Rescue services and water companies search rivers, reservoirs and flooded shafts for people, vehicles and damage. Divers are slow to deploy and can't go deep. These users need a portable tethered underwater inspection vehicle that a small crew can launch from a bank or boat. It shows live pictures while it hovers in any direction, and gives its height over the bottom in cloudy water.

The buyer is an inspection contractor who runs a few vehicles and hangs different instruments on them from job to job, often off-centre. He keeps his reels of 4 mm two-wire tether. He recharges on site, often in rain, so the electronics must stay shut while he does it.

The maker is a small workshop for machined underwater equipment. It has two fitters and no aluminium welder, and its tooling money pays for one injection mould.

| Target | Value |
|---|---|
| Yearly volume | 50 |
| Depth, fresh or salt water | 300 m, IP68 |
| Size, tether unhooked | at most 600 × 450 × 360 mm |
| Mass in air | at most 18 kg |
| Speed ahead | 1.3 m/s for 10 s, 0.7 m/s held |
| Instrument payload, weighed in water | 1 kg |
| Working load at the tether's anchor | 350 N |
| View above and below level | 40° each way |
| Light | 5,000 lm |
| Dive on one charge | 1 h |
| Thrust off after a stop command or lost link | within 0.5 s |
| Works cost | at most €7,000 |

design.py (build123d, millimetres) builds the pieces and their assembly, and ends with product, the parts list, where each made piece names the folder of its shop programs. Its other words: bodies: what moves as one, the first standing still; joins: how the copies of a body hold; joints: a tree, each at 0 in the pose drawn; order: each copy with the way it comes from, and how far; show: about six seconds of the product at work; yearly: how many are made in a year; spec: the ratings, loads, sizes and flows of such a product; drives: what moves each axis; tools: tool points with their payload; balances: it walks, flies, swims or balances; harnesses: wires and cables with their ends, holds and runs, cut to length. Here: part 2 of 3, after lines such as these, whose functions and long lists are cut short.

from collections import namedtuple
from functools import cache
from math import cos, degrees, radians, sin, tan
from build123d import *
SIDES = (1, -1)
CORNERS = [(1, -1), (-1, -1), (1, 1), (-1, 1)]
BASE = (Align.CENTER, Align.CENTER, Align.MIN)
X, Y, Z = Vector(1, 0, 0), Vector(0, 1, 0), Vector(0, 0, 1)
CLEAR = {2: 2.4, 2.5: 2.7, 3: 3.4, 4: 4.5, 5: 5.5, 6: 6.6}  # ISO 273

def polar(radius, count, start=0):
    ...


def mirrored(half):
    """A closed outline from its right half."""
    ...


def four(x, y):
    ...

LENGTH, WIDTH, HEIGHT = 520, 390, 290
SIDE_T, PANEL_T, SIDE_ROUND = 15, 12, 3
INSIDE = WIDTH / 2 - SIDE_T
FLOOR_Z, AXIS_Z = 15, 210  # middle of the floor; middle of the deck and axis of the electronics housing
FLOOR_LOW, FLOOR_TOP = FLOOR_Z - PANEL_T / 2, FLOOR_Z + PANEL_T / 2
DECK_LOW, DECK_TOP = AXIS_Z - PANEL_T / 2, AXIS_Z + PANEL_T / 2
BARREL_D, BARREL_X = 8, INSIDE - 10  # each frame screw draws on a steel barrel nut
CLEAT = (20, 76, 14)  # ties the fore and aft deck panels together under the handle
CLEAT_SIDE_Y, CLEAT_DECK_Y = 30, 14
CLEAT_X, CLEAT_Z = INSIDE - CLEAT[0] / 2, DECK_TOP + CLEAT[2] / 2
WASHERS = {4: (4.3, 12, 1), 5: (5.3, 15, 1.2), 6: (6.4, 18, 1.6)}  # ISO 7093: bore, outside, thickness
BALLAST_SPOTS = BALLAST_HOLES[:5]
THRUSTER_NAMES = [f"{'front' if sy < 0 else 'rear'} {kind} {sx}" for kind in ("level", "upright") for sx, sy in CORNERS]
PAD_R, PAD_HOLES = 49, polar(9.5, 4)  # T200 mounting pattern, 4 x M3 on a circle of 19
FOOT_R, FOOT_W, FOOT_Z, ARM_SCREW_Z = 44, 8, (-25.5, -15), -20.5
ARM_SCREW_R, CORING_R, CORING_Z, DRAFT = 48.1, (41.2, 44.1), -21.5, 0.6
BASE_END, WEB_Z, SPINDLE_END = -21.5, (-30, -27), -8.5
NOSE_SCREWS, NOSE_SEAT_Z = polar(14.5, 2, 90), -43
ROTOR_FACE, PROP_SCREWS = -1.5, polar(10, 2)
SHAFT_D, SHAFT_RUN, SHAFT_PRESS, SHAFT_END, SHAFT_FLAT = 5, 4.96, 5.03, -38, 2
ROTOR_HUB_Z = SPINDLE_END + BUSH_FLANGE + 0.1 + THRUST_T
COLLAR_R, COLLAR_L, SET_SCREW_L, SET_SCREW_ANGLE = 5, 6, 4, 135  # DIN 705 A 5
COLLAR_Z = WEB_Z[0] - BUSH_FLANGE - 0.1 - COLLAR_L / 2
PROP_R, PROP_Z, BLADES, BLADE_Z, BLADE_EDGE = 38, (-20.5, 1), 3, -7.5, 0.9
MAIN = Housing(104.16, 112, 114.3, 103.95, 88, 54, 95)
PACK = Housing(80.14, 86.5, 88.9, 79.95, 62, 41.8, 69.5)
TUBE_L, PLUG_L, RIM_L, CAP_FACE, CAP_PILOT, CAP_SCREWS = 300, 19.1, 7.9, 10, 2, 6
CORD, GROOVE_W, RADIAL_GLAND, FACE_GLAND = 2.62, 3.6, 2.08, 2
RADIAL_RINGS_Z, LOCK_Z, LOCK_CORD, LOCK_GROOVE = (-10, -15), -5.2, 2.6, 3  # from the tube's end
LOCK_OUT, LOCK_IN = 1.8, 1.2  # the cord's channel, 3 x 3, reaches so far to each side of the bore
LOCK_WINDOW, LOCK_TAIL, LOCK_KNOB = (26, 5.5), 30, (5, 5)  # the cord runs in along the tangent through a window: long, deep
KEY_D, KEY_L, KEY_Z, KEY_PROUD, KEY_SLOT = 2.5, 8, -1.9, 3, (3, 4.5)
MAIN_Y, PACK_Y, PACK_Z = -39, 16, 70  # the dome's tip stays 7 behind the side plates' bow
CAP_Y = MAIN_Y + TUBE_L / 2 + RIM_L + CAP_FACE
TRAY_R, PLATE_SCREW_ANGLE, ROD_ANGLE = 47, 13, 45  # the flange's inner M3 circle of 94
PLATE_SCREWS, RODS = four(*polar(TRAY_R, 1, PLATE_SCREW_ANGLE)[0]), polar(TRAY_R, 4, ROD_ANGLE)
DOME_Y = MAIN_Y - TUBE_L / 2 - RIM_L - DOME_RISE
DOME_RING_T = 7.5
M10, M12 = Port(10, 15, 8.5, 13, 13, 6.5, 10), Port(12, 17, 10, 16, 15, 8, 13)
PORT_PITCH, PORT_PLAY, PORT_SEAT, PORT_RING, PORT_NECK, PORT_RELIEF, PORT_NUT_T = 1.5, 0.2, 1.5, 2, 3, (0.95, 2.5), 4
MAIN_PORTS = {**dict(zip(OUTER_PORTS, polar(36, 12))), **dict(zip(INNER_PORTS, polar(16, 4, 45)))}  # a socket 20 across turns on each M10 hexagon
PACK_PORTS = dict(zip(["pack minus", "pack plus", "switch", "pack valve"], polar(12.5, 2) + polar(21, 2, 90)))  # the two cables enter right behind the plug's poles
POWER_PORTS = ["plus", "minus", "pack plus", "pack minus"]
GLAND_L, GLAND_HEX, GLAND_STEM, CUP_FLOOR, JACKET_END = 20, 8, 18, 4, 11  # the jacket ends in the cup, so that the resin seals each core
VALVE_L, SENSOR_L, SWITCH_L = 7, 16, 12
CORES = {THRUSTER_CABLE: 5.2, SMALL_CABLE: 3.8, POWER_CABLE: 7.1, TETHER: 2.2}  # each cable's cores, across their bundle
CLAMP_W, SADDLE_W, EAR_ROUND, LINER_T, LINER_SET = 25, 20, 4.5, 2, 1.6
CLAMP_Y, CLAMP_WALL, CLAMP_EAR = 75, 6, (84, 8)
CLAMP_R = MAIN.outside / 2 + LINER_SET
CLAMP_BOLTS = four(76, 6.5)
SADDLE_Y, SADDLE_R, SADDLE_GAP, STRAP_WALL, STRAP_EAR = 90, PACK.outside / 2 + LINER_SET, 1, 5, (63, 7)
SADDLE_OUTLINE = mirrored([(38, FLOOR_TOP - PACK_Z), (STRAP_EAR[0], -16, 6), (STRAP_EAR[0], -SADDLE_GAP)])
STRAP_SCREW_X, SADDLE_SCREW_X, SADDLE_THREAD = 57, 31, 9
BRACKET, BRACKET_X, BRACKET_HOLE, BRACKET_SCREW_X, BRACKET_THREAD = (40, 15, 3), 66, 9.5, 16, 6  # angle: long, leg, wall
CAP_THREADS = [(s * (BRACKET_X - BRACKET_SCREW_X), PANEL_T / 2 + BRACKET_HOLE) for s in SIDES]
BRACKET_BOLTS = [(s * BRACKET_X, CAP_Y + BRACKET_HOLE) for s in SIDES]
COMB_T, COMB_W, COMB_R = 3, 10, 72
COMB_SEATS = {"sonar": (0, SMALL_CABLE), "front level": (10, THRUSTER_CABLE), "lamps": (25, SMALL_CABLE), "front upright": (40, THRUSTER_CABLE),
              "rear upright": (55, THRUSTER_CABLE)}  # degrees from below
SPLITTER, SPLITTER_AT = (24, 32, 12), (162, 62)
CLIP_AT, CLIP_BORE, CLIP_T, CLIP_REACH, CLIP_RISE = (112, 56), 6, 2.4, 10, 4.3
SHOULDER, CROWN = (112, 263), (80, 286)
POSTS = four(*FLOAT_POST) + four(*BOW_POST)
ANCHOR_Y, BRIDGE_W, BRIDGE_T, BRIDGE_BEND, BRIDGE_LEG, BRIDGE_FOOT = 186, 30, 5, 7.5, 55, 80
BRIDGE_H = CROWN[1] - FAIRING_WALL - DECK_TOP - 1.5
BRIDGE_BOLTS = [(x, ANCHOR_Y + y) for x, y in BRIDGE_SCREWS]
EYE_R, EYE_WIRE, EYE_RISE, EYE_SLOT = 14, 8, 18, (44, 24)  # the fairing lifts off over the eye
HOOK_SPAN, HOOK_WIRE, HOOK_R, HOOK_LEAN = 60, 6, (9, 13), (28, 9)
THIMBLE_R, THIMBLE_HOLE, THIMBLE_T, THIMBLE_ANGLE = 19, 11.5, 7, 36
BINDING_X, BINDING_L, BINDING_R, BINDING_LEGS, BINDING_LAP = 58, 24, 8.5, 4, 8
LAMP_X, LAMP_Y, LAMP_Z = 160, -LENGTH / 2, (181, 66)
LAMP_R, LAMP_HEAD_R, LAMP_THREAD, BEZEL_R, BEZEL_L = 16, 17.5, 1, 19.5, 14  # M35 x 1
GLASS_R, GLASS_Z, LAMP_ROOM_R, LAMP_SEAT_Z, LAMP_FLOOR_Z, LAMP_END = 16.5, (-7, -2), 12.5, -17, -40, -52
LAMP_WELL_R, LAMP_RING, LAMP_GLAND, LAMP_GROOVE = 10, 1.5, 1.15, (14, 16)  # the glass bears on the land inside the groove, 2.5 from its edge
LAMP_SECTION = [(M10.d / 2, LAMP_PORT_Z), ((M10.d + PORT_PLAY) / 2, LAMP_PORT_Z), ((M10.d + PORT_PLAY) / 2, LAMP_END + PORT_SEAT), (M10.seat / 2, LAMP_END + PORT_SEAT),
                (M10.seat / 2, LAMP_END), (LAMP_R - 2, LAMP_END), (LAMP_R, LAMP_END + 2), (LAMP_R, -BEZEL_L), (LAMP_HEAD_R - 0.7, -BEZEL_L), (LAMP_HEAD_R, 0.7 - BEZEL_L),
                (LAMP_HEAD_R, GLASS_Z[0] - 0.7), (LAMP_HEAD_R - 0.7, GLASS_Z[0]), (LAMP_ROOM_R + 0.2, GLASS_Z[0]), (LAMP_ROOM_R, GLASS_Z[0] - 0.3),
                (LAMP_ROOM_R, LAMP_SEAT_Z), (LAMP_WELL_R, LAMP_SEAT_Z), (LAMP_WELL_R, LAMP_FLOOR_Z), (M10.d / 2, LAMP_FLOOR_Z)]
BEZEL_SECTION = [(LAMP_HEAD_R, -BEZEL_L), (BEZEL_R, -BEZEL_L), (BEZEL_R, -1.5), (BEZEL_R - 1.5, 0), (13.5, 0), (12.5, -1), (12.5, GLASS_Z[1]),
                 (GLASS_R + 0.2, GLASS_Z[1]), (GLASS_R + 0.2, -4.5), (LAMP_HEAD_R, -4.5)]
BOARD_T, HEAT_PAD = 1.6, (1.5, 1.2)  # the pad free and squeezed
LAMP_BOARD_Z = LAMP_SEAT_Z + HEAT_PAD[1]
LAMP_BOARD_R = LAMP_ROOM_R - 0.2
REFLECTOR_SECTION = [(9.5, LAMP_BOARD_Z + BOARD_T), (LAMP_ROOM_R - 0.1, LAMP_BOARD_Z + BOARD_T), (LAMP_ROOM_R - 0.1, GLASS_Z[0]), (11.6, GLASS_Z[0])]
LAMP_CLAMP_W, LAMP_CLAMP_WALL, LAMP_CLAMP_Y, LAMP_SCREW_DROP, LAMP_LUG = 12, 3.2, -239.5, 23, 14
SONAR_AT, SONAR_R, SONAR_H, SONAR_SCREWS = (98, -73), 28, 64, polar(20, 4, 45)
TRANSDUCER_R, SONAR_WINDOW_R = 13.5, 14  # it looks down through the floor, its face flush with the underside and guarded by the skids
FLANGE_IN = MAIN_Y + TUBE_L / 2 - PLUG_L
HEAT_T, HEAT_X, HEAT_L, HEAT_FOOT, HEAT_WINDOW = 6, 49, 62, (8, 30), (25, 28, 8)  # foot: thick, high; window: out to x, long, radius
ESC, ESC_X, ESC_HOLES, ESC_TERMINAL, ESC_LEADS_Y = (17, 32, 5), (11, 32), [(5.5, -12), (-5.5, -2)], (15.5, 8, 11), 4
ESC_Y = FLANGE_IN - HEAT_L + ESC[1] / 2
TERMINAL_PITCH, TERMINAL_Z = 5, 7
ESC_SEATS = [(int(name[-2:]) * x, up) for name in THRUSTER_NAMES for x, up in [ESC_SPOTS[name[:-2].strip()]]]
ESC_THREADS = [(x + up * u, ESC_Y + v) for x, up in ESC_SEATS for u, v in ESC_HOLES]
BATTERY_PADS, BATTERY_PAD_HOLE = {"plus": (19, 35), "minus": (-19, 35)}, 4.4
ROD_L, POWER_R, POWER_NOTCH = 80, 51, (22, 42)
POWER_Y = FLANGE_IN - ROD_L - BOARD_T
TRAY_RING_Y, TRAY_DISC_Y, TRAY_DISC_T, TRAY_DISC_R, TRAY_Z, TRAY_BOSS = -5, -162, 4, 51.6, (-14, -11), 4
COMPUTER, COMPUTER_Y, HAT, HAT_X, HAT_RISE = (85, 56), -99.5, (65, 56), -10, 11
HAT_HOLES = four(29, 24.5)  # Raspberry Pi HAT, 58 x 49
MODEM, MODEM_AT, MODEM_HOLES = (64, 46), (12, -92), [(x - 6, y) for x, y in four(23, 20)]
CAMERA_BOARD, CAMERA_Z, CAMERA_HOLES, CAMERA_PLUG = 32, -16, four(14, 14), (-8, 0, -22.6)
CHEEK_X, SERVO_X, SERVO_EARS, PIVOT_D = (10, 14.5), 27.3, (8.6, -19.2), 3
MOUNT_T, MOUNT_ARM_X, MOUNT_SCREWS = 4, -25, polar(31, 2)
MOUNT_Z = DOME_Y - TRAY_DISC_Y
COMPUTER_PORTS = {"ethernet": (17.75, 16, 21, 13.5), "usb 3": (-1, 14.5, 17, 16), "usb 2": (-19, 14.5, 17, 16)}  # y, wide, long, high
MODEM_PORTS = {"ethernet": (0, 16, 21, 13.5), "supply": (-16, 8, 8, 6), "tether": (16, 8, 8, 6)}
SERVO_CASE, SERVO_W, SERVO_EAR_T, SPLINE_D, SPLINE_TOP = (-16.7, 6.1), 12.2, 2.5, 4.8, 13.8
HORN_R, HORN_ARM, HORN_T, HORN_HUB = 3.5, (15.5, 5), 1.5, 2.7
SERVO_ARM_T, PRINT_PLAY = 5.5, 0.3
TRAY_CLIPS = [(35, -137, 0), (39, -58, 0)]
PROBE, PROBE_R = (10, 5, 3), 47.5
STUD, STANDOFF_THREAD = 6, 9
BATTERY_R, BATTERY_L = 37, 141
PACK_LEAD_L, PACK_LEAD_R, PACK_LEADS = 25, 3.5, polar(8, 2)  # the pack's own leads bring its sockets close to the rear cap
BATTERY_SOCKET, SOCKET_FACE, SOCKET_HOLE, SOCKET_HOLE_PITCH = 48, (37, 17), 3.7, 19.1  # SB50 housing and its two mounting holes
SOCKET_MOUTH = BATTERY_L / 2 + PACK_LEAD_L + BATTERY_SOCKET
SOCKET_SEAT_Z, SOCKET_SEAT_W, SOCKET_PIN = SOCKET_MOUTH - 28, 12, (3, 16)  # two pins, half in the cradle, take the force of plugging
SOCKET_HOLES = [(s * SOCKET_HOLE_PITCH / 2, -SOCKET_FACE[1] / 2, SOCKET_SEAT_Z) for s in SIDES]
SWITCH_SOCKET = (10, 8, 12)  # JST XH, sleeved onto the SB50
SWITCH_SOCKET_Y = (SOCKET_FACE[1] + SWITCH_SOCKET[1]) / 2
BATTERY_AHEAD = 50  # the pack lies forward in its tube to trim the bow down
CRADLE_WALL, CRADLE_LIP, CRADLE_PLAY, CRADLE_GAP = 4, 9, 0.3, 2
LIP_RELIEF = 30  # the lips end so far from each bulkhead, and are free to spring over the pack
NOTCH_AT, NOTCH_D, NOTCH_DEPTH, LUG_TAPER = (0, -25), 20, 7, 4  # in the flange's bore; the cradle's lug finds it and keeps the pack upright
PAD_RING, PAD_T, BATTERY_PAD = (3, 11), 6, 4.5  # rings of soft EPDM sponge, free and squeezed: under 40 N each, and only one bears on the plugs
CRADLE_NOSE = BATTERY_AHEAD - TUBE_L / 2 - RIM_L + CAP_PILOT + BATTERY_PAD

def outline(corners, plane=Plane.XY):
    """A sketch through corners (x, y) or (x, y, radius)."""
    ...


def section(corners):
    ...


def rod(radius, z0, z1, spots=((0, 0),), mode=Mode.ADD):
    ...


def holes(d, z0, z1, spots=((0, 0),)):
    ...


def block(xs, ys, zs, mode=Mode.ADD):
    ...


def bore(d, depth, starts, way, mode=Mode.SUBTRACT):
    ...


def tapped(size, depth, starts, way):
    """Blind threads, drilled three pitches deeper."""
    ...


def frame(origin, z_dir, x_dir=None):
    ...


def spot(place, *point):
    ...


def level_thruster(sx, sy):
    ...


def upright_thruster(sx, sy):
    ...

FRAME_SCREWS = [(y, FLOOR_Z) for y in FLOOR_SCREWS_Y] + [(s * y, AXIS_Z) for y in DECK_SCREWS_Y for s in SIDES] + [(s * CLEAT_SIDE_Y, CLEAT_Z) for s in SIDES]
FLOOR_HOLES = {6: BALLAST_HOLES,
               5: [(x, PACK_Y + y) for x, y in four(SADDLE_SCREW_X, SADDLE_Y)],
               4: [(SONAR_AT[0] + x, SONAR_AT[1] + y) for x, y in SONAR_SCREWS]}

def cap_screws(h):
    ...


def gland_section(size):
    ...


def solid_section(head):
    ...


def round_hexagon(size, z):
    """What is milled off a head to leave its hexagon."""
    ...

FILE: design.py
def penetrator(size):
    with BuildPart() as part:
        revolve(section(gland_section(size)), Axis.Z)
        extrude(round_hexagon(size, GLAND_L), -GLAND_HEX, mode=Mode.SUBTRACT)
    return part.part


def make_penetrator():
    return penetrator(M10)


def make_power_penetrator():
    return penetrator(M12)


def make_port_nut(size):
    with BuildPart() as nut:
        extrude(hexagon(size.nut, 0), PORT_NUT_T)
        holes(size.d, 0, PORT_NUT_T)
    return nut.part


def make_relief_valve():
    with BuildPart() as valve:
        revolve(section(solid_section(VALVE_L)), Axis.Z)
        extrude(round_hexagon(M10, VALVE_L), -VALVE_L / 2, mode=Mode.SUBTRACT)
        rod(4, VALVE_L, VALVE_L + 2)
        rod(6.3, VALVE_L + 2, VALVE_L + 20)
        holes(2, VALVE_L + 2, VALVE_L + 20, polar(6.6, 10))
    return valve.part


def make_depth_sensor():
    with BuildPart() as sensor:
        revolve(section(solid_section(SENSOR_L)), Axis.Z)
        extrude(round_hexagon(M10, SENSOR_L), -GLAND_HEX, mode=Mode.SUBTRACT)
        holes(8, SENSOR_L - 2, SENSOR_L)  # diaphragm
    return sensor.part


def make_switch_body():
    with BuildPart() as body:
        revolve(section(solid_section(SWITCH_L)), Axis.Z)
        extrude(round_hexagon(M10, SWITCH_L), -GLAND_HEX, mode=Mode.SUBTRACT)
        holes(8, CUP_FLOOR, SWITCH_L)
    return body.part


def make_switch_knob():
    with BuildPart() as knob:
        rod(4, CUP_FLOOR, SWITCH_L + 1)
        rod(9, SWITCH_L + 1, SWITCH_L + 11)
        holes(3, SWITCH_L + 1, SWITCH_L + 11, polar(9.6, 10))
    return knob.part


def make_potting(cable, size=M10):
    with BuildPart() as potting:
        rod(size.cup / 2, CUP_FLOOR, GLAND_L)
        holes(cable, JACKET_END, GLAND_L)
        holes(CORES[cable], CUP_FLOOR, JACKET_END)  # the resin runs between the cores
    return potting.part


def make_o_ring(inside, cord):
    with BuildPart() as ring:
        Torus((inside + cord) / 2, cord / 2)
    return ring.part


def make_locking_cord(h):
    """Nearly a full turn in the channel, and a straight tail out through the window."""
    radius, lap = (h.bore + LOCK_OUT - LOCK_IN) / 2, 320
    start = 90 + degrees((LOCK_WINDOW[0] / 2 - 1.5) / radius)
    (x, y), (u, v) = polar(radius, 1, start)[0], polar(1, 1, start - 90)[0]
    heel, way = Vector(x, y), Vector(u, v)
    with BuildPart() as cord:
        with BuildSketch(Plane(heel, z_dir=way)):
            Circle(LOCK_CORD / 2)
        revolve(axis=Axis.Z, revolution_arc=lap)
        bore(LOCK_CORD, LOCK_TAIL, [heel], way, Mode.ADD)
        bore(*LOCK_KNOB, [heel + way * LOCK_TAIL], way, Mode.ADD)
    return cord.part


def make_key_pin():
    with BuildPart() as pin:
        add(make_dowel(KEY_D, KEY_L))
        with PolarLocations(0, 3):  # ridges raised beside the grooves
            block((1, KEY_D / 2 + 0.1), (-0.25, 0.25), (1, KEY_L - 1))
    return pin.part


def strap_shape(radius, wall, low, reach, ear):
    """Half a ring from y = low upward, with an ear on each side."""
    with BuildSketch() as shape:
        Circle(radius + wall)
        with Locations((0, low)):
            Rectangle(2 * reach, ear, align=(Align.CENTER, Align.MIN))
            Rectangle(4 * reach, 2 * reach, align=(Align.CENTER, Align.MAX), mode=Mode.SUBTRACT)
        fillet([v for v in shape.vertices() if abs(v.Y - low - ear) < 0.01 and abs(v.X) < reach - 0.01], EAR_ROUND)
        Circle(radius, mode=Mode.SUBTRACT)
    return shape.sketch


def clamp_shape():
    return strap_shape(CLAMP_R, CLAMP_WALL, PANEL_T / 2, *CLAMP_EAR)


def battery_strap_shape():
    return strap_shape(SADDLE_R, STRAP_WALL, SADDLE_GAP, *STRAP_EAR)


def saddle_shape():
    with BuildSketch() as shape:
        add(outline(SADDLE_OUTLINE))
        Circle(SADDLE_R, mode=Mode.SUBTRACT)
    return shape.sketch


def make_housing_clamp():
    with BuildPart() as clamp:
        extrude(clamp_shape(), CLAMP_W / 2, both=True)
        bore(CLEAR[4], CLAMP_EAR[1], [(x, PANEL_T / 2, z) for x, z in CLAMP_BOLTS], Y)
    return clamp.part


def make_housing_strap():
    """The upper half of a clamp. It is tapped, so the bolts are slackened from below and the tube slides off over the bow."""
    with BuildPart() as strap:
        extrude(clamp_shape(), CLAMP_W / 2, both=True)
        bore(4, CLAMP_EAR[1], [(x, PANEL_T / 2, z) for x, z in CLAMP_BOLTS], Y)
    return strap.part


def make_cap_bracket():
    """Locates and clocks the rear cap on the deck, and carries the electronics while the tube is off."""
    long, leg, wall = BRACKET
    with BuildPart() as bracket:
        extrude(outline([(0, 0), (leg, 0), (leg, wall), (wall, wall), (wall, leg), (0, leg)], Plane.YZ), long / 2, both=True)
        holes(CLEAR[4], 0, wall, [(0, BRACKET_HOLE)])
        bore(CLEAR[3], wall, [(s * BRACKET_SCREW_X, 0, BRACKET_HOLE) for s in SIDES], Y)
    return bracket.part


def make_battery_strap():
    with BuildPart() as strap:
        extrude(battery_strap_shape(), SADDLE_W / 2, both=True)
        bore(CLEAR[4], STRAP_EAR[1], [(s * STRAP_SCREW_X, SADDLE_GAP, 0) for s in SIDES], Y)
    return strap.part


def make_battery_saddle():
    with BuildPart() as saddle:
        extrude(saddle_shape(), SADDLE_W / 2, both=True)
        tapped(4, SADDLE_THREAD, [(s * STRAP_SCREW_X, -SADDLE_GAP, 0) for s in SIDES], -Y)
        tapped(5, SADDLE_THREAD, [(s * SADDLE_SCREW_X, FLOOR_TOP - PACK_Z, 0) for s in SIDES], Y)
    return saddle.part


def make_liner(radius, low, width):
    with BuildPart() as liner:
        Cylinder(radius, width)
        holes(2 * (radius - LINER_T), -width, width)
        block((-radius, radius), (-radius, low), (-width, width), Mode.SUBTRACT)
    return liner.part


def comb_seat(name, side):
    angle = radians(COMB_SEATS[name][0])
    return side * COMB_R * sin(angle), COMB_R * cos(angle)


def make_cable_comb():
    low, radius = PANEL_T / 2 + CLAMP_EAR[1], CLAMP_R + CLAMP_WALL + 0.3
    with BuildPart() as comb:
        extrude(strap_shape(radius, COMB_T, low, CLAMP_EAR[0], COMB_T), COMB_W / 2, both=True)
        for s in SIDES:
            block((s * (CLAMP_EAR[0] - 14), s * CLAMP_EAR[0]), (low, low + COMB_T), (-CLAMP_W / 2, CLAMP_W / 2))
        extrude(strap_shape(CLAMP_R, CLAMP_WALL + 0.3, PANEL_T / 2, *CLAMP_EAR), CLAMP_W, both=True, mode=Mode.SUBTRACT)
        bore(CLEAR[4], COMB_T + 1, [(x, low, z) for x, z in CLAMP_BOLTS], Y)
        with BuildSketch():
            for angle, cable in sorted({(s * angle, cable) for angle, cable in COMB_SEATS.values() for s in SIDES}):
                with PolarLocations(COMB_R, 1, 90 + angle):
                    Circle(cable / 2 + 1.5)
                    with Locations((-4.5, 0)):
                        Rectangle(4, 4)
                    Circle(cable / 2, mode=Mode.SUBTRACT)
                    with Locations((4, 0)):
                        Rectangle(8, cable - 1.2, mode=Mode.SUBTRACT)
        extrude(amount=COMB_W / 2, both=True)
    return comb.part


def make_cable_clip():
    """A P-clip; its screw is on the z axis and its cable runs along y."""
    with BuildPart() as clip:
        block((-5, CLIP_REACH), (-5, 5), (0, CLIP_T))
        bore(CLIP_BORE + CLIP_T, 10, [(CLIP_REACH, -5, CLIP_RISE)], Y, Mode.ADD)
        bore(CLIP_BORE, 10, [(CLIP_REACH, -5, CLIP_RISE)], Y)
        holes(CLEAR[4], 0, CLIP_T)
    return clip.part


# ---------------------------------------------------------------- battery

def make_battery():
    with BuildPart() as pack:
        Cylinder(BATTERY_R, BATTERY_L)
        fillet(pack.edges().filter_by(GeomType.CIRCLE), 2)
        rod(PACK_LEAD_R, BATTERY_L / 2, SOCKET_MOUTH - BATTERY_SOCKET, PACK_LEADS)
        with Locations((0, 0, SOCKET_MOUTH - BATTERY_SOCKET)):
            Box(*SOCKET_FACE, BATTERY_SOCKET, align=BASE)
        bore(SOCKET_HOLE, SOCKET_FACE[1], SOCKET_HOLES, Y)
        rod(1.5, BATTERY_L / 2, SOCKET_MOUTH - SWITCH_SOCKET[2], [(0, SOCKET_FACE[1] / 2 + 1)])  # the switch input's lead
        with Locations((0, SWITCH_SOCKET_Y, SOCKET_MOUTH - SWITCH_SOCKET[2])):
            Box(*SWITCH_SOCKET, align=BASE)
    return pack.part


def make_pack_cradle():
    """A sled from flange to flange. The pack snaps in from above between its bulkheads, its socket drops onto two pins, and a finger draws it out by the lip at its tail."""
    outer, half = PACK.bore / 2 - CRADLE_PLAY, TUBE_L / 2 - PLUG_L
    nose, tail, seat, back = BATTERY_AHEAD - half + CRADLE_GAP, BATTERY_AHEAD + half, -BATTERY_L / 2 - BATTERY_PAD, BATTERY_L / 2
    with BuildPart() as cradle:
        revolve(section([(0, nose), (outer - 2, nose), (outer, nose + 4), (outer, tail), (0, tail)]), Axis.Z)
        for bay in ((seat, back), (back + CRADLE_WALL, SOCKET_SEAT_Z - SOCKET_SEAT_W / 2), (SOCKET_SEAT_Z + SOCKET_SEAT_W / 2, tail - CRADLE_WALL)):
            holes(2 * (BATTERY_R + CRADLE_PLAY), *bay)
        for opening in ((seat, back), (back + CRADLE_WALL, tail)):
            block((-outer, outer), (CRADLE_LIP, PACK.bore), opening, Mode.SUBTRACT)
        for relief in ((seat, seat + LIP_RELIEF), (back - LIP_RELIEF, back)):
            block((-outer, outer), (0, PACK.bore), relief, Mode.SUBTRACT)
        rod(PAD_RING[1], CRADLE_NOSE, nose)  # its pad bears on the front cap
        holes(2 * PAD_RING[0], CRADLE_NOSE, seat)
        rod(NOTCH_D / 2 - CRADLE_PLAY, nose - NOTCH_DEPTH - CRADLE_GAP / 2, nose, [NOTCH_AT])
        chamfer(cradle.edges(Select.LAST).sort_by(Axis.Z)[0], LUG_TAPER)
        holes(PACK.opening, tail - CRADLE_WALL, tail)
        x, y = SOCKET_FACE[0] / 2 + CRADLE_PLAY, SOCKET_FACE[1] / 2
        block((-x, x), (-y, PACK.bore), (back, SOCKET_MOUTH), Mode.SUBTRACT)  # keys the pack by its socket
        block((-outer, outer), (-y, PACK.bore), (SOCKET_SEAT_Z + SOCKET_SEAT_W / 2, tail), Mode.SUBTRACT)  # finger and thumb reach the plug's sides
        bore(SOCKET_PIN[0] + PRINT_PLAY, SOCKET_PIN[1] / 2, SOCKET_HOLES, -Y)
    return cradle.part


def make_pack_pad():
    with BuildPart() as pad:
        rod(PAD_RING[1], 0, PAD_T)
        holes(2 * PAD_RING[0], 0, PAD_T)
    return pad.part


# ---------------------------------------------------------------- electronics

def heat_plate_shape():
    x, long, radius = HEAT_WINDOW
    return outline(mirrored([(HEAT_X, FLANGE_IN - HEAT_L), (HEAT_X, FLANGE_IN), (x, FLANGE_IN), (x, FLANGE_IN - long, radius)]))


def make_heat_plate():
    """Leads the controllers' 17 W into the flange through two feet, bedded in heat paste: about 25 K."""
    thick, high = HEAT_FOOT
    with BuildPart() as plate:
        extrude(heat_plate_shape(), HEAT_T / 2, both=True)
        for s in SIDES:
            block((s * (HEAT_X - thick), s * HEAT_X), (FLANGE_IN - thick, FLANGE_IN), (-high / 2, high / 2))
        bore(3.2, thick, [(x, FLANGE_IN, z) for x, z in PLATE_SCREWS], -Y)
        holes(2.5, -HEAT_T, HEAT_T, ESC_THREADS)
    return plate.part


def make_speed_controller():
    with BuildPart() as controller:
        Box(*ESC, align=BASE)
        fillet(controller.edges().filter_by(Axis.Y), 1)
        holes(CLEAR[2.5], 0, ESC[2], ESC_HOLES)
        wide, deep, high = ESC_TERMINAL
        block((-wide / 2, wide / 2), (ESC[1] / 2 - deep, ESC[1] / 2), (1, high))
        holes(3.6, high - 1, high, [(k * TERMINAL_PITCH, (ESC[1] - deep) / 2) for k in (-1, 0, 1)])  # terminal screws
    return controller.part


def power_board_shape():
    with BuildSketch() as shape:
        Circle(POWER_R)
        with Locations((0, POWER_R)):  # wires to the front pass here
            RectangleRounded(POWER_NOTCH[0], 2 * (POWER_R - POWER_NOTCH[1]), 2, mode=Mode.SUBTRACT)
    return shape.sketch


def make_power_board():
    with BuildPart() as board:
        extrude(power_board_shape(), BOARD_T)
        holes(3.2, 0, BOARD_T, RODS)
        holes(BATTERY_PAD_HOLE, 0, BOARD_T, BATTERY_PADS.values())
    return board.part


def autopilot_shape():
    with BuildSketch() as shape:
        RectangleRounded(*HAT, 3)
    return shape.sketch


def make_autopilot_board():
    with BuildPart() as board:
        extrude(autopilot_shape(), BOARD_T)
        holes(CLEAR[2.5], 0, BOARD_T, HAT_HOLES)
    return board.part


COMPUTER_SEAT = frame((0, COMPUTER_Y, TRAY_Z[1] + TRAY_BOSS), Z, Y)
MODEM_SEAT = frame((*MODEM_AT, TRAY_Z[0] - TRAY_BOSS), -Z, Y)


def make_electronics_tray():
    computer = [spot(COMPUTER_SEAT, HAT_X + x, y) for x, y in HAT_HOLES]
    modem = [spot(MODEM_SEAT, x, y) for x, y in MODEM_HOLES]
    with BuildPart() as tray:
        with BuildSketch(Plane.XY.offset(TRAY_Z[0])):
            add(outline(mirrored([(48, TRAY_DISC_Y), (48, TRAY_RING_Y + TRAY_DISC_T)])))
            add(outline(mirrored([(39, -52, 8), (39, 18)])), mode=Mode.SUBTRACT)
        extrude(amount=TRAY_Z[1] - TRAY_Z[0])
        for s in SIDES:  # stiffening rails
            block((s * 45, s * 48), (TRAY_DISC_Y, TRAY_RING_Y + TRAY_DISC_T), (TRAY_Z[0], 0))
        with BuildSketch(Plane.XZ.offset(-TRAY_RING_Y)):
            Circle(POWER_R)
            Circle(43, mode=Mode.SUBTRACT)
            Rectangle(POWER_NOTCH[0], POWER_R + 1, align=(Align.CENTER, Align.MIN), mode=Mode.SUBTRACT)
        extrude(amount=-TRAY_DISC_T)
        feet = [(x, TRAY_RING_Y, z) for x, z in RODS]
        bore(7, POWER_Y - TRAY_RING_Y, feet, Y, Mode.ADD)
        bore(CLEAR[3], POWER_Y - TRAY_RING_Y, feet, Y)
        with BuildSketch(Plane.XZ.offset(-TRAY_DISC_Y)):
            Circle(TRAY_DISC_R)
            add(outline(mirrored([(26, -20, 6), (26, 36, 6)])), mode=Mode.SUBTRACT)
            with PolarLocations(TRAY_DISC_R, 4, ROD_ANGLE):  # the driver reaches the tray's screws through these
                SlotOverall(17, 8, mode=Mode.SUBTRACT)
        extrude(amount=-TRAY_DISC_T)
        mounts = [(x, TRAY_DISC_Y, z) for x, z in MOUNT_SCREWS]
        bore(7, 10, mounts, Y, Mode.ADD)
        bore(2.3, 10, mounts, Y)
        bore(7.5, TRAY_BOSS, computer, -Z, Mode.ADD)
        bore(5.5, TRAY_BOSS, modem, Z, Mode.ADD)
        bore(3.5, 7, computer, -Z)
        bore(1.7, 7, modem, Z)
        for x, y, z in TRAY_CLIPS:  # hold the camera's lead
            block((x - 3, x + 3), (y - 2.5, y + 2.5), (TRAY_Z[1], z + 2.5))
            bore(2.2, 5, [(x, y - 2.5, z)], Y)
            block((x - 0.6, x + 0.6), (y - 2.5, y + 2.5), (z, z + 3), Mode.SUBTRACT)
    return tray.part


def make_computer():
    end = COMPUTER[0] / 2 + 2.5
    with BuildPart() as computer:
        with BuildSketch():
            RectangleRounded(*COMPUTER, 3)
        extrude(amount=BOARD_T)
        holes(CLEAR[2.5], 0, BOARD_T, [(HAT_X + x, y) for x, y in HAT_HOLES])
        for y, wide, long, high in COMPUTER_PORTS.values():
            block((end - long, end), (y - wide / 2, y + wide / 2), (BOARD_T, BOARD_T + high))
        block((HAT_X - 25.4, HAT_X + 25.4), (22, 27), (BOARD_T, BOARD_T + 2.3))  # foot of the 40-pin header
        block((-21, -6), (-3, 12), (BOARD_T, BOARD_T + 2.4))  # processor
        for y in range(-3, 12, 3):
            block((-21, -6), (y + 1, y + 2), (BOARD_T, BOARD_T + 7))  # its heat sink
        block((-2, 8), (-3, 12), (BOARD_T, BOARD_T + 1))  # memory
        for x in (-31.3, -16.5, -3):
            block((x - 4, x + 4), (-29, -22), (BOARD_T, BOARD_T + 3.2))  # USB-C and HDMI
    return computer.part


def make_modem():
    end = MODEM[0] / 2
    with BuildPart() as modem:
        with BuildSketch():
            RectangleRounded(*MODEM, 2)
        extrude(amount=BOARD_T)
        holes(CLEAR[2], 0, BOARD_T, MODEM_HOLES)
        for y, wide, long, high in MODEM_PORTS.values():
            block((end - long, end), (y - wide / 2, y + wide / 2), (BOARD_T, BOARD_T + high))
        block((-25, 8), (-14, 14), (BOARD_T, BOARD_T + 7))  # power-line module
    return modem.part


def make_leak_probe():
    with BuildPart() as probe:
        Box(*PROBE, align=BASE)
    return probe.part


# ---------------------------------------------------------------- camera: z looks forward from the dome's centre

def make_camera():
    with BuildPart() as camera:
        with BuildSketch(Plane.XY.offset(CAMERA_Z)):
            RectangleRounded(CAMERA_BOARD, CAMERA_BOARD, 2)
        extrude(amount=-BOARD_T)
        holes(CLEAR[2], CAMERA_Z - BOARD_T, CAMERA_Z, CAMERA_HOLES)
        block((-8, 8), (-8, 8), (CAMERA_Z, CAMERA_Z + 7))
        revolve(section([(0, -9), (6, -9), (6, -3), (7, -3), (7, 4), (5.5, 4), (4, 2.5), (0, 3.2)]), Axis.Z)  # M12 lens
        x, y, z = CAMERA_PLUG
        block((x - 4.5, x + 4.5), (y - 2.5, y + 2.5), (z, CAMERA_Z - BOARD_T))
    return camera.part


def horn_shape(plane, play=0):
    with BuildSketch(plane) as shape:
        Circle(HORN_R + play / 2)
        Rectangle(HORN_ARM[0] + 2 * play, HORN_ARM[1] + play, align=(Align.MAX, Align.CENTER))
    return shape.sketch


def spline_shape():
    """A 21-tooth micro servo spline."""
    with BuildSketch(Plane.XY.offset(SPLINE_TOP)) as shape:
        Circle(SPLINE_D / 2)
        with PolarLocations(SPLINE_D / 2, 21):
            Rectangle(0.5, 0.3, mode=Mode.SUBTRACT)
    return shape.sketch


def make_camera_cradle():
    with BuildPart() as cradle:
        with BuildSketch(Plane.XY.offset(CAMERA_Z)):
            RectangleRounded(CAMERA_BOARD + 1, CAMERA_BOARD + 1, 2.5)
            Rectangle(17, 17, mode=Mode.SUBTRACT)
        extrude(amount=5)
        holes(1.7, CAMERA_Z, CAMERA_Z + 5, CAMERA_HOLES)
        for s in SIDES:
            extrude(outline(mirrored([(6.5, CAMERA_Z), (6.5, 6.5, 6)]), Plane.YZ.offset(s * CHEEK_X[0])), s * (CHEEK_X[1] - CHEEK_X[0]))
        extrude(horn_shape(Plane((SERVO_X - SPLINE_TOP - HORN_T, 0, 0), x_dir=Z, z_dir=X), PRINT_PLAY), 5, mode=Mode.SUBTRACT)  # the horn's arm drives the cradle
        bore(CLEAR[2], CHEEK_X[1], [(0, 0, 0)], X)
        bore(PIVOT_D + PRINT_PLAY, CHEEK_X[1], [(0, 0, 0)], -X)
    return cradle.part


def make_camera_mount():
    seat = SERVO_X - SERVO_EAR_T
    with BuildPart() as mount:
        with BuildSketch(Plane.XY.offset(MOUNT_Z)):
            RectangleRounded(72, 48, 12)
            add(outline([(MOUNT_ARM_X + MOUNT_T, -19, 3), (seat - SERVO_ARM_T, -19, 3), (seat - SERVO_ARM_T, 19, 3), (MOUNT_ARM_X + MOUNT_T, 19, 3)]), mode=Mode.SUBTRACT)
        extrude(amount=MOUNT_T)
        holes(3.2, MOUNT_Z, MOUNT_Z + MOUNT_T, MOUNT_SCREWS)
        extrude(outline([(-18, MOUNT_Z), (12, MOUNT_Z), (6, -22), (6, 12), (-12, 12, 4)], Plane.YZ.offset(seat)), -SERVO_ARM_T)
        block((0, SERVO_X), (-SERVO_W / 2 - 0.2, 10), (SERVO_CASE[0] - 0.2, SERVO_CASE[1] + 0.2), Mode.SUBTRACT)
        bore(1.7, SERVO_ARM_T, [(seat, 0, z) for z in SERVO_EARS], -X)
        extrude(outline(mirrored([(14, MOUNT_Z), (5, 5.5, 5)]), Plane.YZ.offset(MOUNT_ARM_X)), MOUNT_T)
        bore(8, -MOUNT_ARM_X - CHEEK_X[1] - 0.4, [(MOUNT_ARM_X, 0, 0)], X, Mode.ADD)
        bore(PIVOT_D + PRINT_PLAY, -MOUNT_ARM_X, [(MOUNT_ARM_X, 0, 0)], X)
    return mount.part

def make_servo_case():
    with BuildPart() as case:
        block(SERVO_CASE, (-SERVO_W / 2, SERVO_W / 2), (-14, 6.8))
        fillet(case.edges().filter_by(Axis.Z), 0.6)
        block((SERVO_EARS[1] - 2.3, SERVO_EARS[0] + 2.3), (-SERVO_W / 2, SERVO_W / 2), (0, SERVO_EAR_T))
        holes(CLEAR[2], 0, SERVO_EAR_T, [(x, 0) for x in SERVO_EARS])
        rod(5.8, 6.8, SPLINE_TOP - 3)
        rod(2.8, 6.8, SPLINE_TOP - 3, [(-6.6, 0)])
        holes(SPLINE_D + 0.2, SPLINE_TOP - 7, SPLINE_TOP)
    return case.part


def make_servo_output():
    with BuildPart() as output:
        rod(SPLINE_D / 2, SPLINE_TOP - 7, SPLINE_TOP - 3)
        extrude(spline_shape(), -3)
        holes(2, SPLINE_TOP - 5.5, SPLINE_TOP)
    return output.part


def make_servo_horn():
    with BuildPart() as horn:
        extrude(horn_shape(Plane.XY.offset(SPLINE_TOP)), HORN_T)
        rod(HORN_R, SPLINE_TOP - HORN_HUB, SPLINE_TOP)
        extrude(spline_shape(), -HORN_HUB, mode=Mode.SUBTRACT)
        holes(CLEAR[2], SPLINE_TOP, SPLINE_TOP + HORN_T)
    return horn.part


# ---------------------------------------------------------------- lamps and sonar

def turned(corners):
    with BuildPart() as part:
        revolve(section(corners), Axis.Z)
    return part.part


def make_lamp_body():
    with BuildPart() as body:
        revolve(section(LAMP_SECTION), Axis.Z)
        with BuildSketch(Plane.XY.offset(GLASS_Z[0])):
            Circle(LAMP_GROOVE[1])
            Circle(LAMP_GROOVE[0], mode=Mode.SUBTRACT)
        extrude(amount=-LAMP_GLAND, mode=Mode.SUBTRACT)
    return body.part


def make_lamp_bezel():
    return turned(BEZEL_SECTION)


def make_lamp_reflector():
    return turned(REFLECTOR_SECTION)


def make_lamp_window():
    with BuildPart() as window:
        rod(GLASS_R, *GLASS_Z)
    return window.part


def lamp_board_shape():
    with BuildSketch() as shape:
        Circle(LAMP_BOARD_R)
    return shape.sketch


def make_lamp_board():
    with BuildPart() as board:
        extrude(lamp_board_shape(), BOARD_T)
    return board.part


def make_lamp_heat_pad():
    with BuildPart() as pad:
        rod(LAMP_BOARD_R, LAMP_SEAT_Z, LAMP_SEAT_Z + HEAT_PAD[0])
        holes(2 * LAMP_WELL_R, LAMP_SEAT_Z, 0)
    return pad.part


def make_lamp_clamp():
    """A slit ring; one screw draws it shut and clamps it to the side plate at the chosen aim."""
    face = INSIDE - LAMP_X
    with BuildPart() as clamp:
        with BuildSketch(Plane.XZ):
            Circle(LAMP_R + LAMP_CLAMP_WALL)
            add(outline([(face, 0), (face - LAMP_LUG, 0), (face - LAMP_LUG, -LAMP_SCREW_DROP - 5.5, 2), (face, -LAMP_SCREW_DROP - 5.5)]))
            Circle(LAMP_R + 0.05, mode=Mode.SUBTRACT)
            with Locations((face - LAMP_LUG + 5.5, -LAMP_SCREW_DROP)):
                Rectangle(0.7, 26, mode=Mode.SUBTRACT)  # the lugs meet at their heel before the ring is overbent
                with Locations((0, 5)):
                    Rectangle(1.8, 17, mode=Mode.SUBTRACT)
        extrude(amount=LAMP_CLAMP_W / 2, both=True)
        bore(CLEAR[4], LAMP_LUG, [(face, 0, -LAMP_SCREW_DROP)], -X)
    return clamp.part


def make_lamp_splitter():
    with BuildPart() as splitter:
        Box(*SPLITTER, align=BASE)
        fillet(splitter.edges(), 2)
        holes(CLEAR[4], 0, SPLITTER[2])
    return splitter.part


def make_sonar():
    with BuildPart() as sonar:
        revolve(section([(0, 0), (SONAR_R, 0), (SONAR_R, 34, 2), (SONAR_R - 3, 37), (SONAR_R - 3, SONAR_H, 5), (0, SONAR_H)]), Axis.Z)
        revolve(section([(0, -PANEL_T), (TRANSDUCER_R, -PANEL_T, 1), (TRANSDUCER_R, 0), (0, 0)]), Axis.Z)
        with BuildSketch(Plane.XZ):  # capped auxiliary port
            with Locations((28, SONAR_H - 13)):
                RectangleRounded(24, 27, 7)
        extrude(amount=11, both=True)
        bore(11, 35, [(0, 0, SONAR_H - 9)], -X, Mode.ADD)  # pressure port
        bore(4, 8, [(x, y, 0) for x, y in SONAR_SCREWS], Z)
    return sonar.part


# ---------------------------------------------------------------- fasteners

CAP_HEADS = {2: (3.8, 2, 1.5), 2.5: (4.5, 2.5, 2), 3: (5.5, 3, 2.5), 4: (7, 4, 3)}  # ISO 4762: across, high, key
BUTTON_HEADS = {3: (5.7, 1.65, 2), 4: (7.6, 2.2, 2.5), 5: (9.5, 2.75, 3), 6: (10.5, 3.3, 4)}  # ISO 7380
PAN_HEADS = {2.2: (4.2, 1.8), 2.9: (5.5, 2.4)}
LOCK_NUTS = {4: (7, 3.2, 5), 5: (8, 4.7, 6.2), 6: (10, 5.2, 7)}  # ISO 10511: across flats, hexagon, whole height


def shank(d, length):
    return [(0, -length), (0.38 * d, -length), (d / 2, 0.12 * d - length), (d / 2, 0)]


def hexagon(flats, z):
    with BuildSketch(Plane.XY.offset(z)) as shape:
        RegularPolygon(flats / 2, 6, major_radius=False)
    return shape.sketch


def cross_recess(d, top):
    with Locations((0, 0, top)):
        Box(0.9 * d, 0.2 * d, 0.8 * d, mode=Mode.SUBTRACT)
        Box(0.2 * d, 0.9 * d, 0.8 * d, mode=Mode.SUBTRACT)


def make_cap_screw(d, length):
    across, high, key = CAP_HEADS[d]
    with BuildPart() as screw:
        revolve(section([*shank(d, length), (across / 2, 0), (across / 2, 0.9 * high), (0.45 * across, high), (0, high)]), Axis.Z)
        extrude(hexagon(key, high), -0.55 * high, mode=Mode.SUBTRACT)
    return screw.part


def make_button_screw(d, length):
    across, high, key = BUTTON_HEADS[d]
    with BuildPart() as screw:
        revolve(section([*shank(d, length), (across / 2, 0), (across / 2, 0.2 * high), (0.38 * across, 0.7 * high, d / 2), (0.23 * across, high), (0, high)]), Axis.Z)
        extrude(hexagon(key, high), -0.6 * high, mode=Mode.SUBTRACT)
    return screw.part


def make_tapping_screw(d, length):
    across, high = PAN_HEADS[d]
    with BuildPart() as screw:
        revolve(section([(0, -length), (0.1 * d, -length), (d / 2, 0.8 * d - length), (d / 2, 0), (across / 2, 0), (across / 2, high, 0.4 * high), (0, high)]), Axis.Z)
        cross_recess(d, high)
    return screw.part


def make_arm_screw():
    with BuildPart() as screw:
        revolve(section([*shank(2.5, 10)[:3], (1.25, -1.1), (2.35, 0), (0, 0)]), Axis.Z)
        cross_recess(2.2, 0)
    return screw.part


def make_set_screw():
    with BuildPart() as screw:
        revolve(section([*shank(3, SET_SCREW_L), (0, 0)]), Axis.Z)
        extrude(hexagon(1.5, 0), -1.5, mode=Mode.SUBTRACT)
    return screw.part


def make_lock_nut(d):
    flats, high, whole = LOCK_NUTS[d]
    with BuildPart() as nut:
        extrude(hexagon(flats, 0), high)
        rod(0.46 * flats, high, whole)
        holes(d, 0, whole)
    return nut.part


def make_washer(d):
    hole, outside, thick = WASHERS[d]
    with BuildPart() as washer:
        rod(outside / 2, 0, thick)
        holes(hole, 0, thick)
    return washer.part


def make_barrel_nut():
    with BuildPart() as nut:
        Cylinder(BARREL_D / 2, PANEL_T)
        chamfer(nut.edges().filter_by(GeomType.CIRCLE), 0.5)
        bore(5, BARREL_D, [(-BARREL_D / 2, 0, 0)], X)
        block((-BARREL_D, BARREL_D), (-0.5, 0.5), (PANEL_T / 2 - 1.2, PANEL_T / 2), Mode.SUBTRACT)  # the slot shows how the thread lies
    return nut.part


def make_dowel(d, length):
    with BuildPart() as pin:
        rod(d / 2, 0, length)
        chamfer(pin.edges().filter_by(GeomType.CIRCLE), 0.1 * d)
    return pin.part


def make_insert(d, length):
    with BuildPart() as insert:
        rod((d + 1) / 2, -length, 0)
        holes(d, -length, 0)
    return insert.part


def make_standoff(d, flats, length):
    with BuildPart() as standoff:
        extrude(hexagon(flats, 0), length)
        rod(d / 2, -STUD, 0)
        holes(d, length - STANDOFF_THREAD, length)
    return standoff.part


# ---------------------------------------------------------------- where each copy stands

def forward(x, y, z):
    return frame((x, y, z), -Y, X)


def aft(x, y, z):
    return frame((x, y, z), Y, -X)


def on(parents, *offsets):
    return [parent * offset for parent in parents for offset in offsets]


def heads(spots, z, way=1):
    """Screws whose heads bear at z and look along way."""
    return [frame((x, y, z), Z * way, X) for x, y in spots]


def way_of(place, way=Z):
    return spot(place, *way) - place.position


FLIP, HALF_TURN = Rot(180, 0, 0), Rot(0, 0, 180)
PROPELLER_JOINTS = [f"{'front' if sy < 0 else 'rear'} {'port' if sx > 0 else 'starboard'} {kind} propeller" for kind in ("horizontal", "vertical") for sx, sy in CORNERS]
# The front horizontal pair has one hand and the rear pair the other, so their torques cancel in surge and in sway; the vertical ones are alike on each diagonal
RIGHT_HANDED, LEFT_HANDED = (0, 1, 5, 6), (2, 3, 4, 7)
NOZZLES = [level_thruster(*c) for c in CORNERS] + [upright_thruster(*c) for c in CORNERS]
LEAD_ANGLES = [90 * sx * sy for sx, sy in CORNERS] + [180 if sy < 0 else -90 * sx for sx, sy in CORNERS]  # where the cable leaves, from the pad
MOTORS = [nozzle * Rot(0, 0, angle) for nozzle, angle in zip(NOZZLES, LEAD_ANGLES)]
ROTORS = on(MOTORS, Rot(0, 0, SET_SCREW_ANGLE))
PLATES = [frame((s * INSIDE, 0, 0), X * s, Y * s) for s in SIDES]
CLAMPS = on([forward(0, s * CLAMP_Y, AXIS_Z) for s in SIDES], Location(), HALF_TURN)  # upper, lower, upper, lower
SADDLES = [forward(0, PACK_Y + s * SADDLE_Y, PACK_Z) for s in SIDES]
MAIN_ENDS = [forward(0, MAIN_Y - TUBE_L / 2, AXIS_Z), aft(0, MAIN_Y + TUBE_L / 2, AXIS_Z)]
MAIN_KEYS = on(MAIN_ENDS, HALF_TURN)  # the cords' windows look down, clear of the floats
PACK_ENDS = [forward(0, PACK_Y - TUBE_L / 2, PACK_Z), aft(0, PACK_Y + TUBE_L / 2, PACK_Z)]
PACK_SEAT = aft(0, PACK_Y - BATTERY_AHEAD, PACK_Z)
LAMP_SPOTS = [(s, z) for z in LAMP_Z for s in SIDES]
LAMPS = [forward(s * LAMP_X, LAMP_Y, z) for s, z in LAMP_SPOTS]
PORT = {name: cap_end * Pos(-x, z, RIM_L + CAP_FACE) for cap_end, ports in ((MAIN_ENDS[1], MAIN_PORTS), (PACK_ENDS[1], PACK_PORTS)) for name, (x, z) in ports.items()}
LAMP_PORTS = [f"lamp {n}" for n in range(1, 5)]
PORT |= dict(zip(LAMP_PORTS, on(LAMPS, Pos(0, 0, LAMP_END) * FLIP)))
POTTINGS = {"Thruster potting": THRUSTER_NAMES, "Tether potting": ["tether"], "Small potting": ["lamps 1", "lamps -1", "sonar", *LAMP_PORTS], "Power potting": POWER_PORTS}
PENETRATORS = {"Penetrator": [name for names in POTTINGS.values() for name in names if name not in POWER_PORTS], "Power penetrator": POWER_PORTS}
FITTINGS = {"Relief valve": ["valve", "pack valve"], "Depth sensor": ["depth"], "Switch body": ["switch"], "Switch knob": ["switch"]}
PORT_SEALS = {"Port seal": [name for name in PORT if name not in POWER_PORTS], "Power port seal": POWER_PORTS}
PORT_NUTS = {"Port nut": [name for name in PORT_SEALS["Port seal"] if name not in LAMP_PORTS], "Power port nut": POWER_PORTS}
DECK_BOLTS = four(CLEAT_X, CLEAT_DECK_Y) + BRACKET_BOLTS
TRAY = Pos(0, 0, AXIS_Z)
HAT_SEAT = TRAY * COMPUTER_SEAT * Pos(HAT_X, 0, BOARD_T)
CAMERA = forward(0, DOME_Y, AXIS_Z)
SERVO = CAMERA * frame((SERVO_X, 0, 0), -X, Z)
EYE = Pos(0, ANCHOR_Y, DECK_TOP + BRIDGE_H)
HOOK = EYE * Pos(0, 0, EYE_RISE + EYE_R) * Rot(-HOOK_LEAN[0], -HOOK_LEAN[1], 0)
THIMBLE = forward(*spot(HOOK, 0, 0, HOOK_SPAN) + Z * (THIMBLE_R + THIMBLE_HOLE) / 2) * Rot(0, 0, THIMBLE_ANGLE)

PLACES = {
    "Side plate": PLATES,
    "Floor": [Pos(0, 0, FLOOR_Z)],
    "Deck panel": [frame((0, 0, AXIS_Z), Z * sx * sy, X * sx) for sx, sy in CORNERS],
    "Deck cleat": [frame((s * CLEAT_X, 0, CLEAT_Z), Z, X * s) for s in SIDES],
    "Frame screw": on(PLATES, *heads(FRAME_SCREWS, SIDE_T)),
    "Barrel nut": [Pos(s * BARREL_X, y, z) for level in (FLOOR_Z, AXIS_Z, CLEAT_Z) for y, z in FRAME_SCREWS if z == level for s in SIDES],
    "Cleat screw": heads(four(CLEAT_X, CLEAT_DECK_Y), DECK_TOP + CLEAT[2]),
    "Deck washer": heads(DECK_BOLTS, DECK_LOW, -1),
    "Deck nut": heads(DECK_BOLTS, DECK_LOW - WASHERS[4][2], -1),
    "Ballast": [Pos(x, y, FLOOR_TOP) for x, y in BALLAST_SPOTS],
    "Ballast washer": heads(BALLAST_SPOTS, FLOOR_LOW, -1),
    "Ballast screw": heads(BALLAST_SPOTS, FLOOR_LOW - WASHERS[6][2], -1),
    "Sonar": [Pos(*SONAR_AT, FLOOR_TOP)],
    "Sonar screw": heads(FLOOR_HOLES[4], FLOOR_LOW, -1),
    "Fairing": [Location()],
    "Float": [Location(), HALF_TURN],
    "Fairing post": heads(POSTS, DECK_TOP),
    "Fairing screw": heads(POSTS, SHOULDER[1]),
    "Anchor bridge": [Pos(0, ANCHOR_Y, DECK_TOP)],
    "Bridge washer": heads(BRIDGE_BOLTS, DECK_LOW, -1),
    "Bridge screw": heads(BRIDGE_BOLTS, DECK_LOW - WASHERS[5][2], -1),
    "Bridge nut": [Pos(x, y, DECK_TOP + BRIDGE_T) * Rot(0, 0, 90) for x, y in BRIDGE_BOLTS],
    "Eye bolt": [EYE],
    "Eye nut": [EYE * Pos(0, 0, -BRIDGE_T) * FLIP],
    "Snap hook": [HOOK],
    "Thimble": [THIMBLE],
    "Tether binding": [THIMBLE * Pos(BINDING_X, 0, 0)],
    "Nozzle": NOZZLES,
    "Pad insert": on(NOZZLES, *[frame((PAD_R, u, v), X) for u, v in PAD_HOLES]),
    "Deck thruster screw": on(NOZZLES[:4], *[frame((PAD_R + PANEL_T, u, v), X) for u, v in PAD_HOLES]),
    "Side thruster screw": on(NOZZLES[4:], *[frame((PAD_R + SIDE_T, u, v), X) for u, v in PAD_HOLES]),
    "Arm screw": on(NOZZLES, *[frame((x, y, ARM_SCREW_Z), (x, y, 0)) for x, y in polar(ARM_SCREW_R, 4)]),
    "Thruster base": MOTORS,
    "Nose cone": MOTORS,
    "Nose screw": on(MOTORS, *heads(NOSE_SCREWS, NOSE_SEAT_Z, -1)),
    "Bush": on(MOTORS, Pos(0, 0, WEB_Z[0]) * FLIP, Pos(0, 0, SPINDLE_END)),
    "Stator stack": MOTORS,
    "Stator winding": MOTORS,
    "Magnet ring": ROTORS,
    "Rotor base": ROTORS,
    "Rotor shaft": ROTORS,
    "Thrust washer": on(ROTORS, Pos(0, 0, ROTOR_HUB_Z)),
    "Shaft collar": on(ROTORS, Pos(0, 0, COLLAR_Z)),
    "Set screw": on(ROTORS, frame((SHAFT_FLAT + SET_SCREW_L, 0, COLLAR_Z), X)),
    "Right propeller": [ROTORS[k] for k in RIGHT_HANDED],
    "Left propeller": [ROTORS[k] for k in LEFT_HANDED],
    "Propeller screw": on(ROTORS, *heads(PROP_SCREWS, PROP_Z[1])),
    "Main tube": [forward(0, MAIN_Y, AXIS_Z) * HALF_TURN],
    "Main flange": MAIN_KEYS,
    "Main radial seal": on(MAIN_ENDS, *[Pos(0, 0, z) for z in RADIAL_RINGS_Z]),
    "Main face seal": on(MAIN_ENDS, Pos(0, 0, RIM_L - FACE_GLAND + CORD / 2)),
    "Main locking cord": on(MAIN_KEYS, Pos(0, 0, LOCK_Z)),
    "Key pin": [end * frame((0, KEY_L - KEY_PROUD - h.plug / 2, KEY_Z), -Y) for h, ends in ((MAIN, MAIN_KEYS), (PACK, PACK_ENDS)) for end in ends],
    "Dome": [MAIN_ENDS[0] * Pos(0, 0, RIM_L)],
    "Dome ring": [MAIN_ENDS[0] * Pos(0, 0, RIM_L)],
    "Dome screw": on(MAIN_ENDS[:1], *heads(cap_screws(MAIN), RIM_L + DOME_RING_T)),
    "Main cap": [MAIN_ENDS[1] * Pos(0, 0, RIM_L)],
    "Cap screw": on(MAIN_ENDS[1:], *heads(cap_screws(MAIN), RIM_L + CAP_FACE)) + on(PACK_ENDS, *heads(cap_screws(PACK), RIM_L + CAP_FACE)),
    **{piece: [PORT[name] for name in names] for piece, names in (PENETRATORS | POTTINGS | FITTINGS).items()},
    **{piece: [PORT[name] * Pos(0, 0, PORT_RING / 2 - PORT_SEAT) for name in names] for piece, names in PORT_SEALS.items()},
    **{piece: [PORT[name] * Pos(0, 0, -CAP_FACE - CAP_PILOT) * FLIP for name in names] for piece, names in PORT_NUTS.items()},
    "Cap bracket": [Pos(s * BRACKET_X, CAP_Y, DECK_TOP) for s in SIDES],
    "Bracket screw": [aft(x, CAP_Y + BRACKET[2], AXIS_Z + z) for x, z in CAP_THREADS],
    "Bracket bolt": heads(BRACKET_BOLTS, DECK_TOP + BRACKET[2]),
    "Housing strap": CLAMPS[::2],
    "Housing clamp": CLAMPS[1::2],
    "Housing liner": CLAMPS,
    "Cable comb": CLAMPS[1::2],
    "Clamp washer": on(CLAMPS[1::2], *[frame((x, PANEL_T / 2 + CLAMP_EAR[1] + COMB_T, z), Y) for x, z in CLAMP_BOLTS]),
    "Battery tube": [forward(0, PACK_Y, PACK_Z)],
    "Battery flange": PACK_ENDS,
    "Battery radial seal": on(PACK_ENDS, *[Pos(0, 0, z) for z in RADIAL_RINGS_Z]),
    "Battery face seal": on(PACK_ENDS, Pos(0, 0, RIM_L - FACE_GLAND + CORD / 2)),
    "Battery locking cord": on(PACK_ENDS, Pos(0, 0, LOCK_Z)),
    "Battery front cap": [PACK_ENDS[0] * Pos(0, 0, RIM_L)],
    "Battery rear cap": [PACK_ENDS[1] * Pos(0, 0, RIM_L)],
    "Battery": [PACK_SEAT],
    "Pack cradle": [PACK_SEAT],
    "Socket pin": on([PACK_SEAT], *[frame(Vector(at) - Y * SOCKET_PIN[1] / 2, Y) for at in SOCKET_HOLES]),
    "Pack pad": on([PACK_SEAT], Pos(0, 0, -BATTERY_L / 2 - BATTERY_PAD), Pos(0, 0, CRADLE_NOSE) * FLIP),
    "Battery saddle": SADDLES,
    "Battery strap": SADDLES,
    "Battery liner": on(SADDLES, Location(), HALF_TURN),
    "Saddle screw": heads(FLOOR_HOLES[5], FLOOR_LOW, -1),
    "Strap screw": on(SADDLES, *[frame((s * STRAP_SCREW_X, SADDLE_GAP + STRAP_EAR[1], 0), Y) for s in SIDES]),
    "Heat plate": [TRAY],
    "Heat plate screw": [forward(x, FLANGE_IN - HEAT_FOOT[0], AXIS_Z + z) for x, z in PLATE_SCREWS],
    "Speed controller": [frame((x, ESC_Y, AXIS_Z + up * HEAT_T / 2), Z * up, X * up) for x, up in ESC_SEATS],
    "Tray rod": [forward(x, FLANGE_IN, AXIS_Z + z) for x, z in RODS],
    "Power board": [aft(0, POWER_Y, AXIS_Z)],
    "Electronics tray": [TRAY],
    "Tray screw": [forward(x, TRAY_RING_Y, AXIS_Z + z) for x, z in RODS],
    "Tray insert": on([HAT_SEAT], *heads(HAT_HOLES, -BOARD_T)),
    "Computer": [TRAY * COMPUTER_SEAT],
    "Board standoff": on([HAT_SEAT], *heads(HAT_HOLES, 0)),
    "Autopilot board": [HAT_SEAT * Pos(0, 0, HAT_RISE)],
    "Board screw": on([HAT_SEAT], *heads(HAT_HOLES, HAT_RISE + BOARD_T)),
    "Modem": [TRAY * MODEM_SEAT],
    "Modem screw": on([TRAY * MODEM_SEAT], *heads(MODEM_HOLES, BOARD_T)),
    "Leak probe": [forward(0, FLANGE_IN, AXIS_Z - PROBE_R), aft(0, TRAY_DISC_Y + TRAY_DISC_T, AXIS_Z - PROBE_R)],
    "Camera mount": [CAMERA],
    "Mount screw": on([CAMERA], *heads(MOUNT_SCREWS, MOUNT_Z + MOUNT_T)),
    "Servo case": [SERVO],
    "Servo output": [SERVO],
    "Servo horn": [SERVO],
    "Servo screw": on([SERVO], *heads([(x, 0) for x in SERVO_EARS], 0, -1)),
    "Spline screw": [CAMERA * frame((CHEEK_X[0], 0, 0), -X)],
    "Pivot pin": [CAMERA * frame((MOUNT_ARM_X, 0, 0), X)],
    "Camera cradle": [CAMERA],
    "Camera": [CAMERA],
    "Camera screw": on([CAMERA], *heads(CAMERA_HOLES, CAMERA_Z - BOARD_T, -1)),
    "Lamp body": LAMPS,
    "Lamp bezel": LAMPS,
    "Lamp window": LAMPS,
    "Lamp reflector": LAMPS,
    "Lamp seal": on(LAMPS, Pos(0, 0, GLASS_Z[0] - LAMP_GLAND + LAMP_RING / 2)),
    "Lamp heat pad": LAMPS,
    "Lamp board": on(LAMPS, Pos(0, 0, LAMP_BOARD_Z)),
    "Lamp clamp": [frame((s * LAMP_X, LAMP_CLAMP_Y, z), Z, X * s) for s, z in LAMP_SPOTS],
    "Lamp screw": [frame((s * WIDTH / 2, LAMP_CLAMP_Y, z - LAMP_SCREW_DROP), X * s) for s, z in LAMP_SPOTS],
    "Lamp nut": [frame((s * (INSIDE - LAMP_LUG), LAMP_CLAMP_Y, z - LAMP_SCREW_DROP), X * -s, Y) for s, z in LAMP_SPOTS],
    "Lamp splitter": heads(four(*SPLITTER_AT)[:2], DECK_LOW, -1),
    "Splitter screw": heads(four(*SPLITTER_AT)[:2], DECK_LOW - SPLITTER[2], -1),
    "Cable clip": [frame((x, y, DECK_LOW), -Z, (x, 0, 0)) for x, y in four(*CLIP_AT)[:1] + four(*CLIP_AT)[2:]],
}
PLACES["Clamp bolt"] = on(PLACES["Clamp washer"], Pos(0, 0, WASHERS[4][2]))
PLACES["Controller screw"] = on(PLACES["Speed controller"], *heads(ESC_HOLES, ESC[2]))
PLACES["Clip screw"] = on(PLACES["Cable clip"], Pos(0, 0, CLIP_T))


def copies(name, piece):
    return [place * piece for place in PLACES[name]]


def every(*names):
    return [f"{name}-{k + 1}" for name in names for k in range(len(PLACES[name]))]


def share(name, k, of):
    """The copies of a piece that belong to unit k of so many like units."""
    each = len(PLACES[name]) // of
    return every(name)[k * each:(k + 1) * each]


def in_port(port, kinds):
    """The copies of these kinds that belong to a port."""
    return [f"{piece}-{names.index(port) + 1}" for piece, names in kinds.items() if port in names]


def place_of(copy):
    name, _, number = copy.rpartition("-")
    return PLACES[name][int(number) - 1]


# ---------------------------------------------------------------- order of assembly

def put(names, way, travel):
    return [{"put": [names] if isinstance(names, str) else names, "from": list(way), "travel": travel}]


def fit(names, travel, sign=1):
    """Steps that bring copies in along their own z axis; those that come the same way share a step."""
    ways = {}
    for copy in [names] if isinstance(names, str) else names:
        ways.setdefault(tuple(round(sign * v, 6) for v in way_of(place_of(copy))), []).append(copy)
    return [step for way, some in ways.items() for step in put(some, way, travel)]


def group(name, first, *steps):
    return [{"group": name, "steps": [{"put": [first] if isinstance(first, str) else first}, *sum(steps, [])]}]


def thruster_steps(k):
    """The stator's lead goes through the base's web while its end is still bare. Its penetrator is potted on when the thruster is complete."""
    own, tail = lambda name: share(name, k, 8), way_of(NOZZLES[k])
    propeller = f"Right propeller-{RIGHT_HANDED.index(k) + 1}" if k in RIGHT_HANDED else f"Left propeller-{LEFT_HANDED.index(k) + 1}"
    return (group(f"rotor {k + 1}", own("Rotor base"), fit(own("Rotor shaft"), 45), fit(own("Thrust washer"), 45, -1), fit(own("Magnet ring"), 45, -1))
            + group(f"nozzle {k + 1}", own("Nozzle"), fit(own("Pad insert"), 15))
            + group(f"thruster {k + 1}", own("Thruster base"), fit(own("Stator stack") + own("Stator winding"), 45), fit(own("Bush"), 20),
                    put(f"@rotor {k + 1}", tail, 45), fit(own("Shaft collar"), 20, -1), fit(own("Set screw"), 25), fit(propeller, 35),
                    fit(own("Propeller screw"), 15), fit(own("Nose cone"), 25, -1), fit(own("Nose screw"), 45), put(f"@nozzle {k + 1}", tail, 45),
                    fit(own("Arm screw"), 20))
            + potting_steps([THRUSTER_NAMES[k]]))
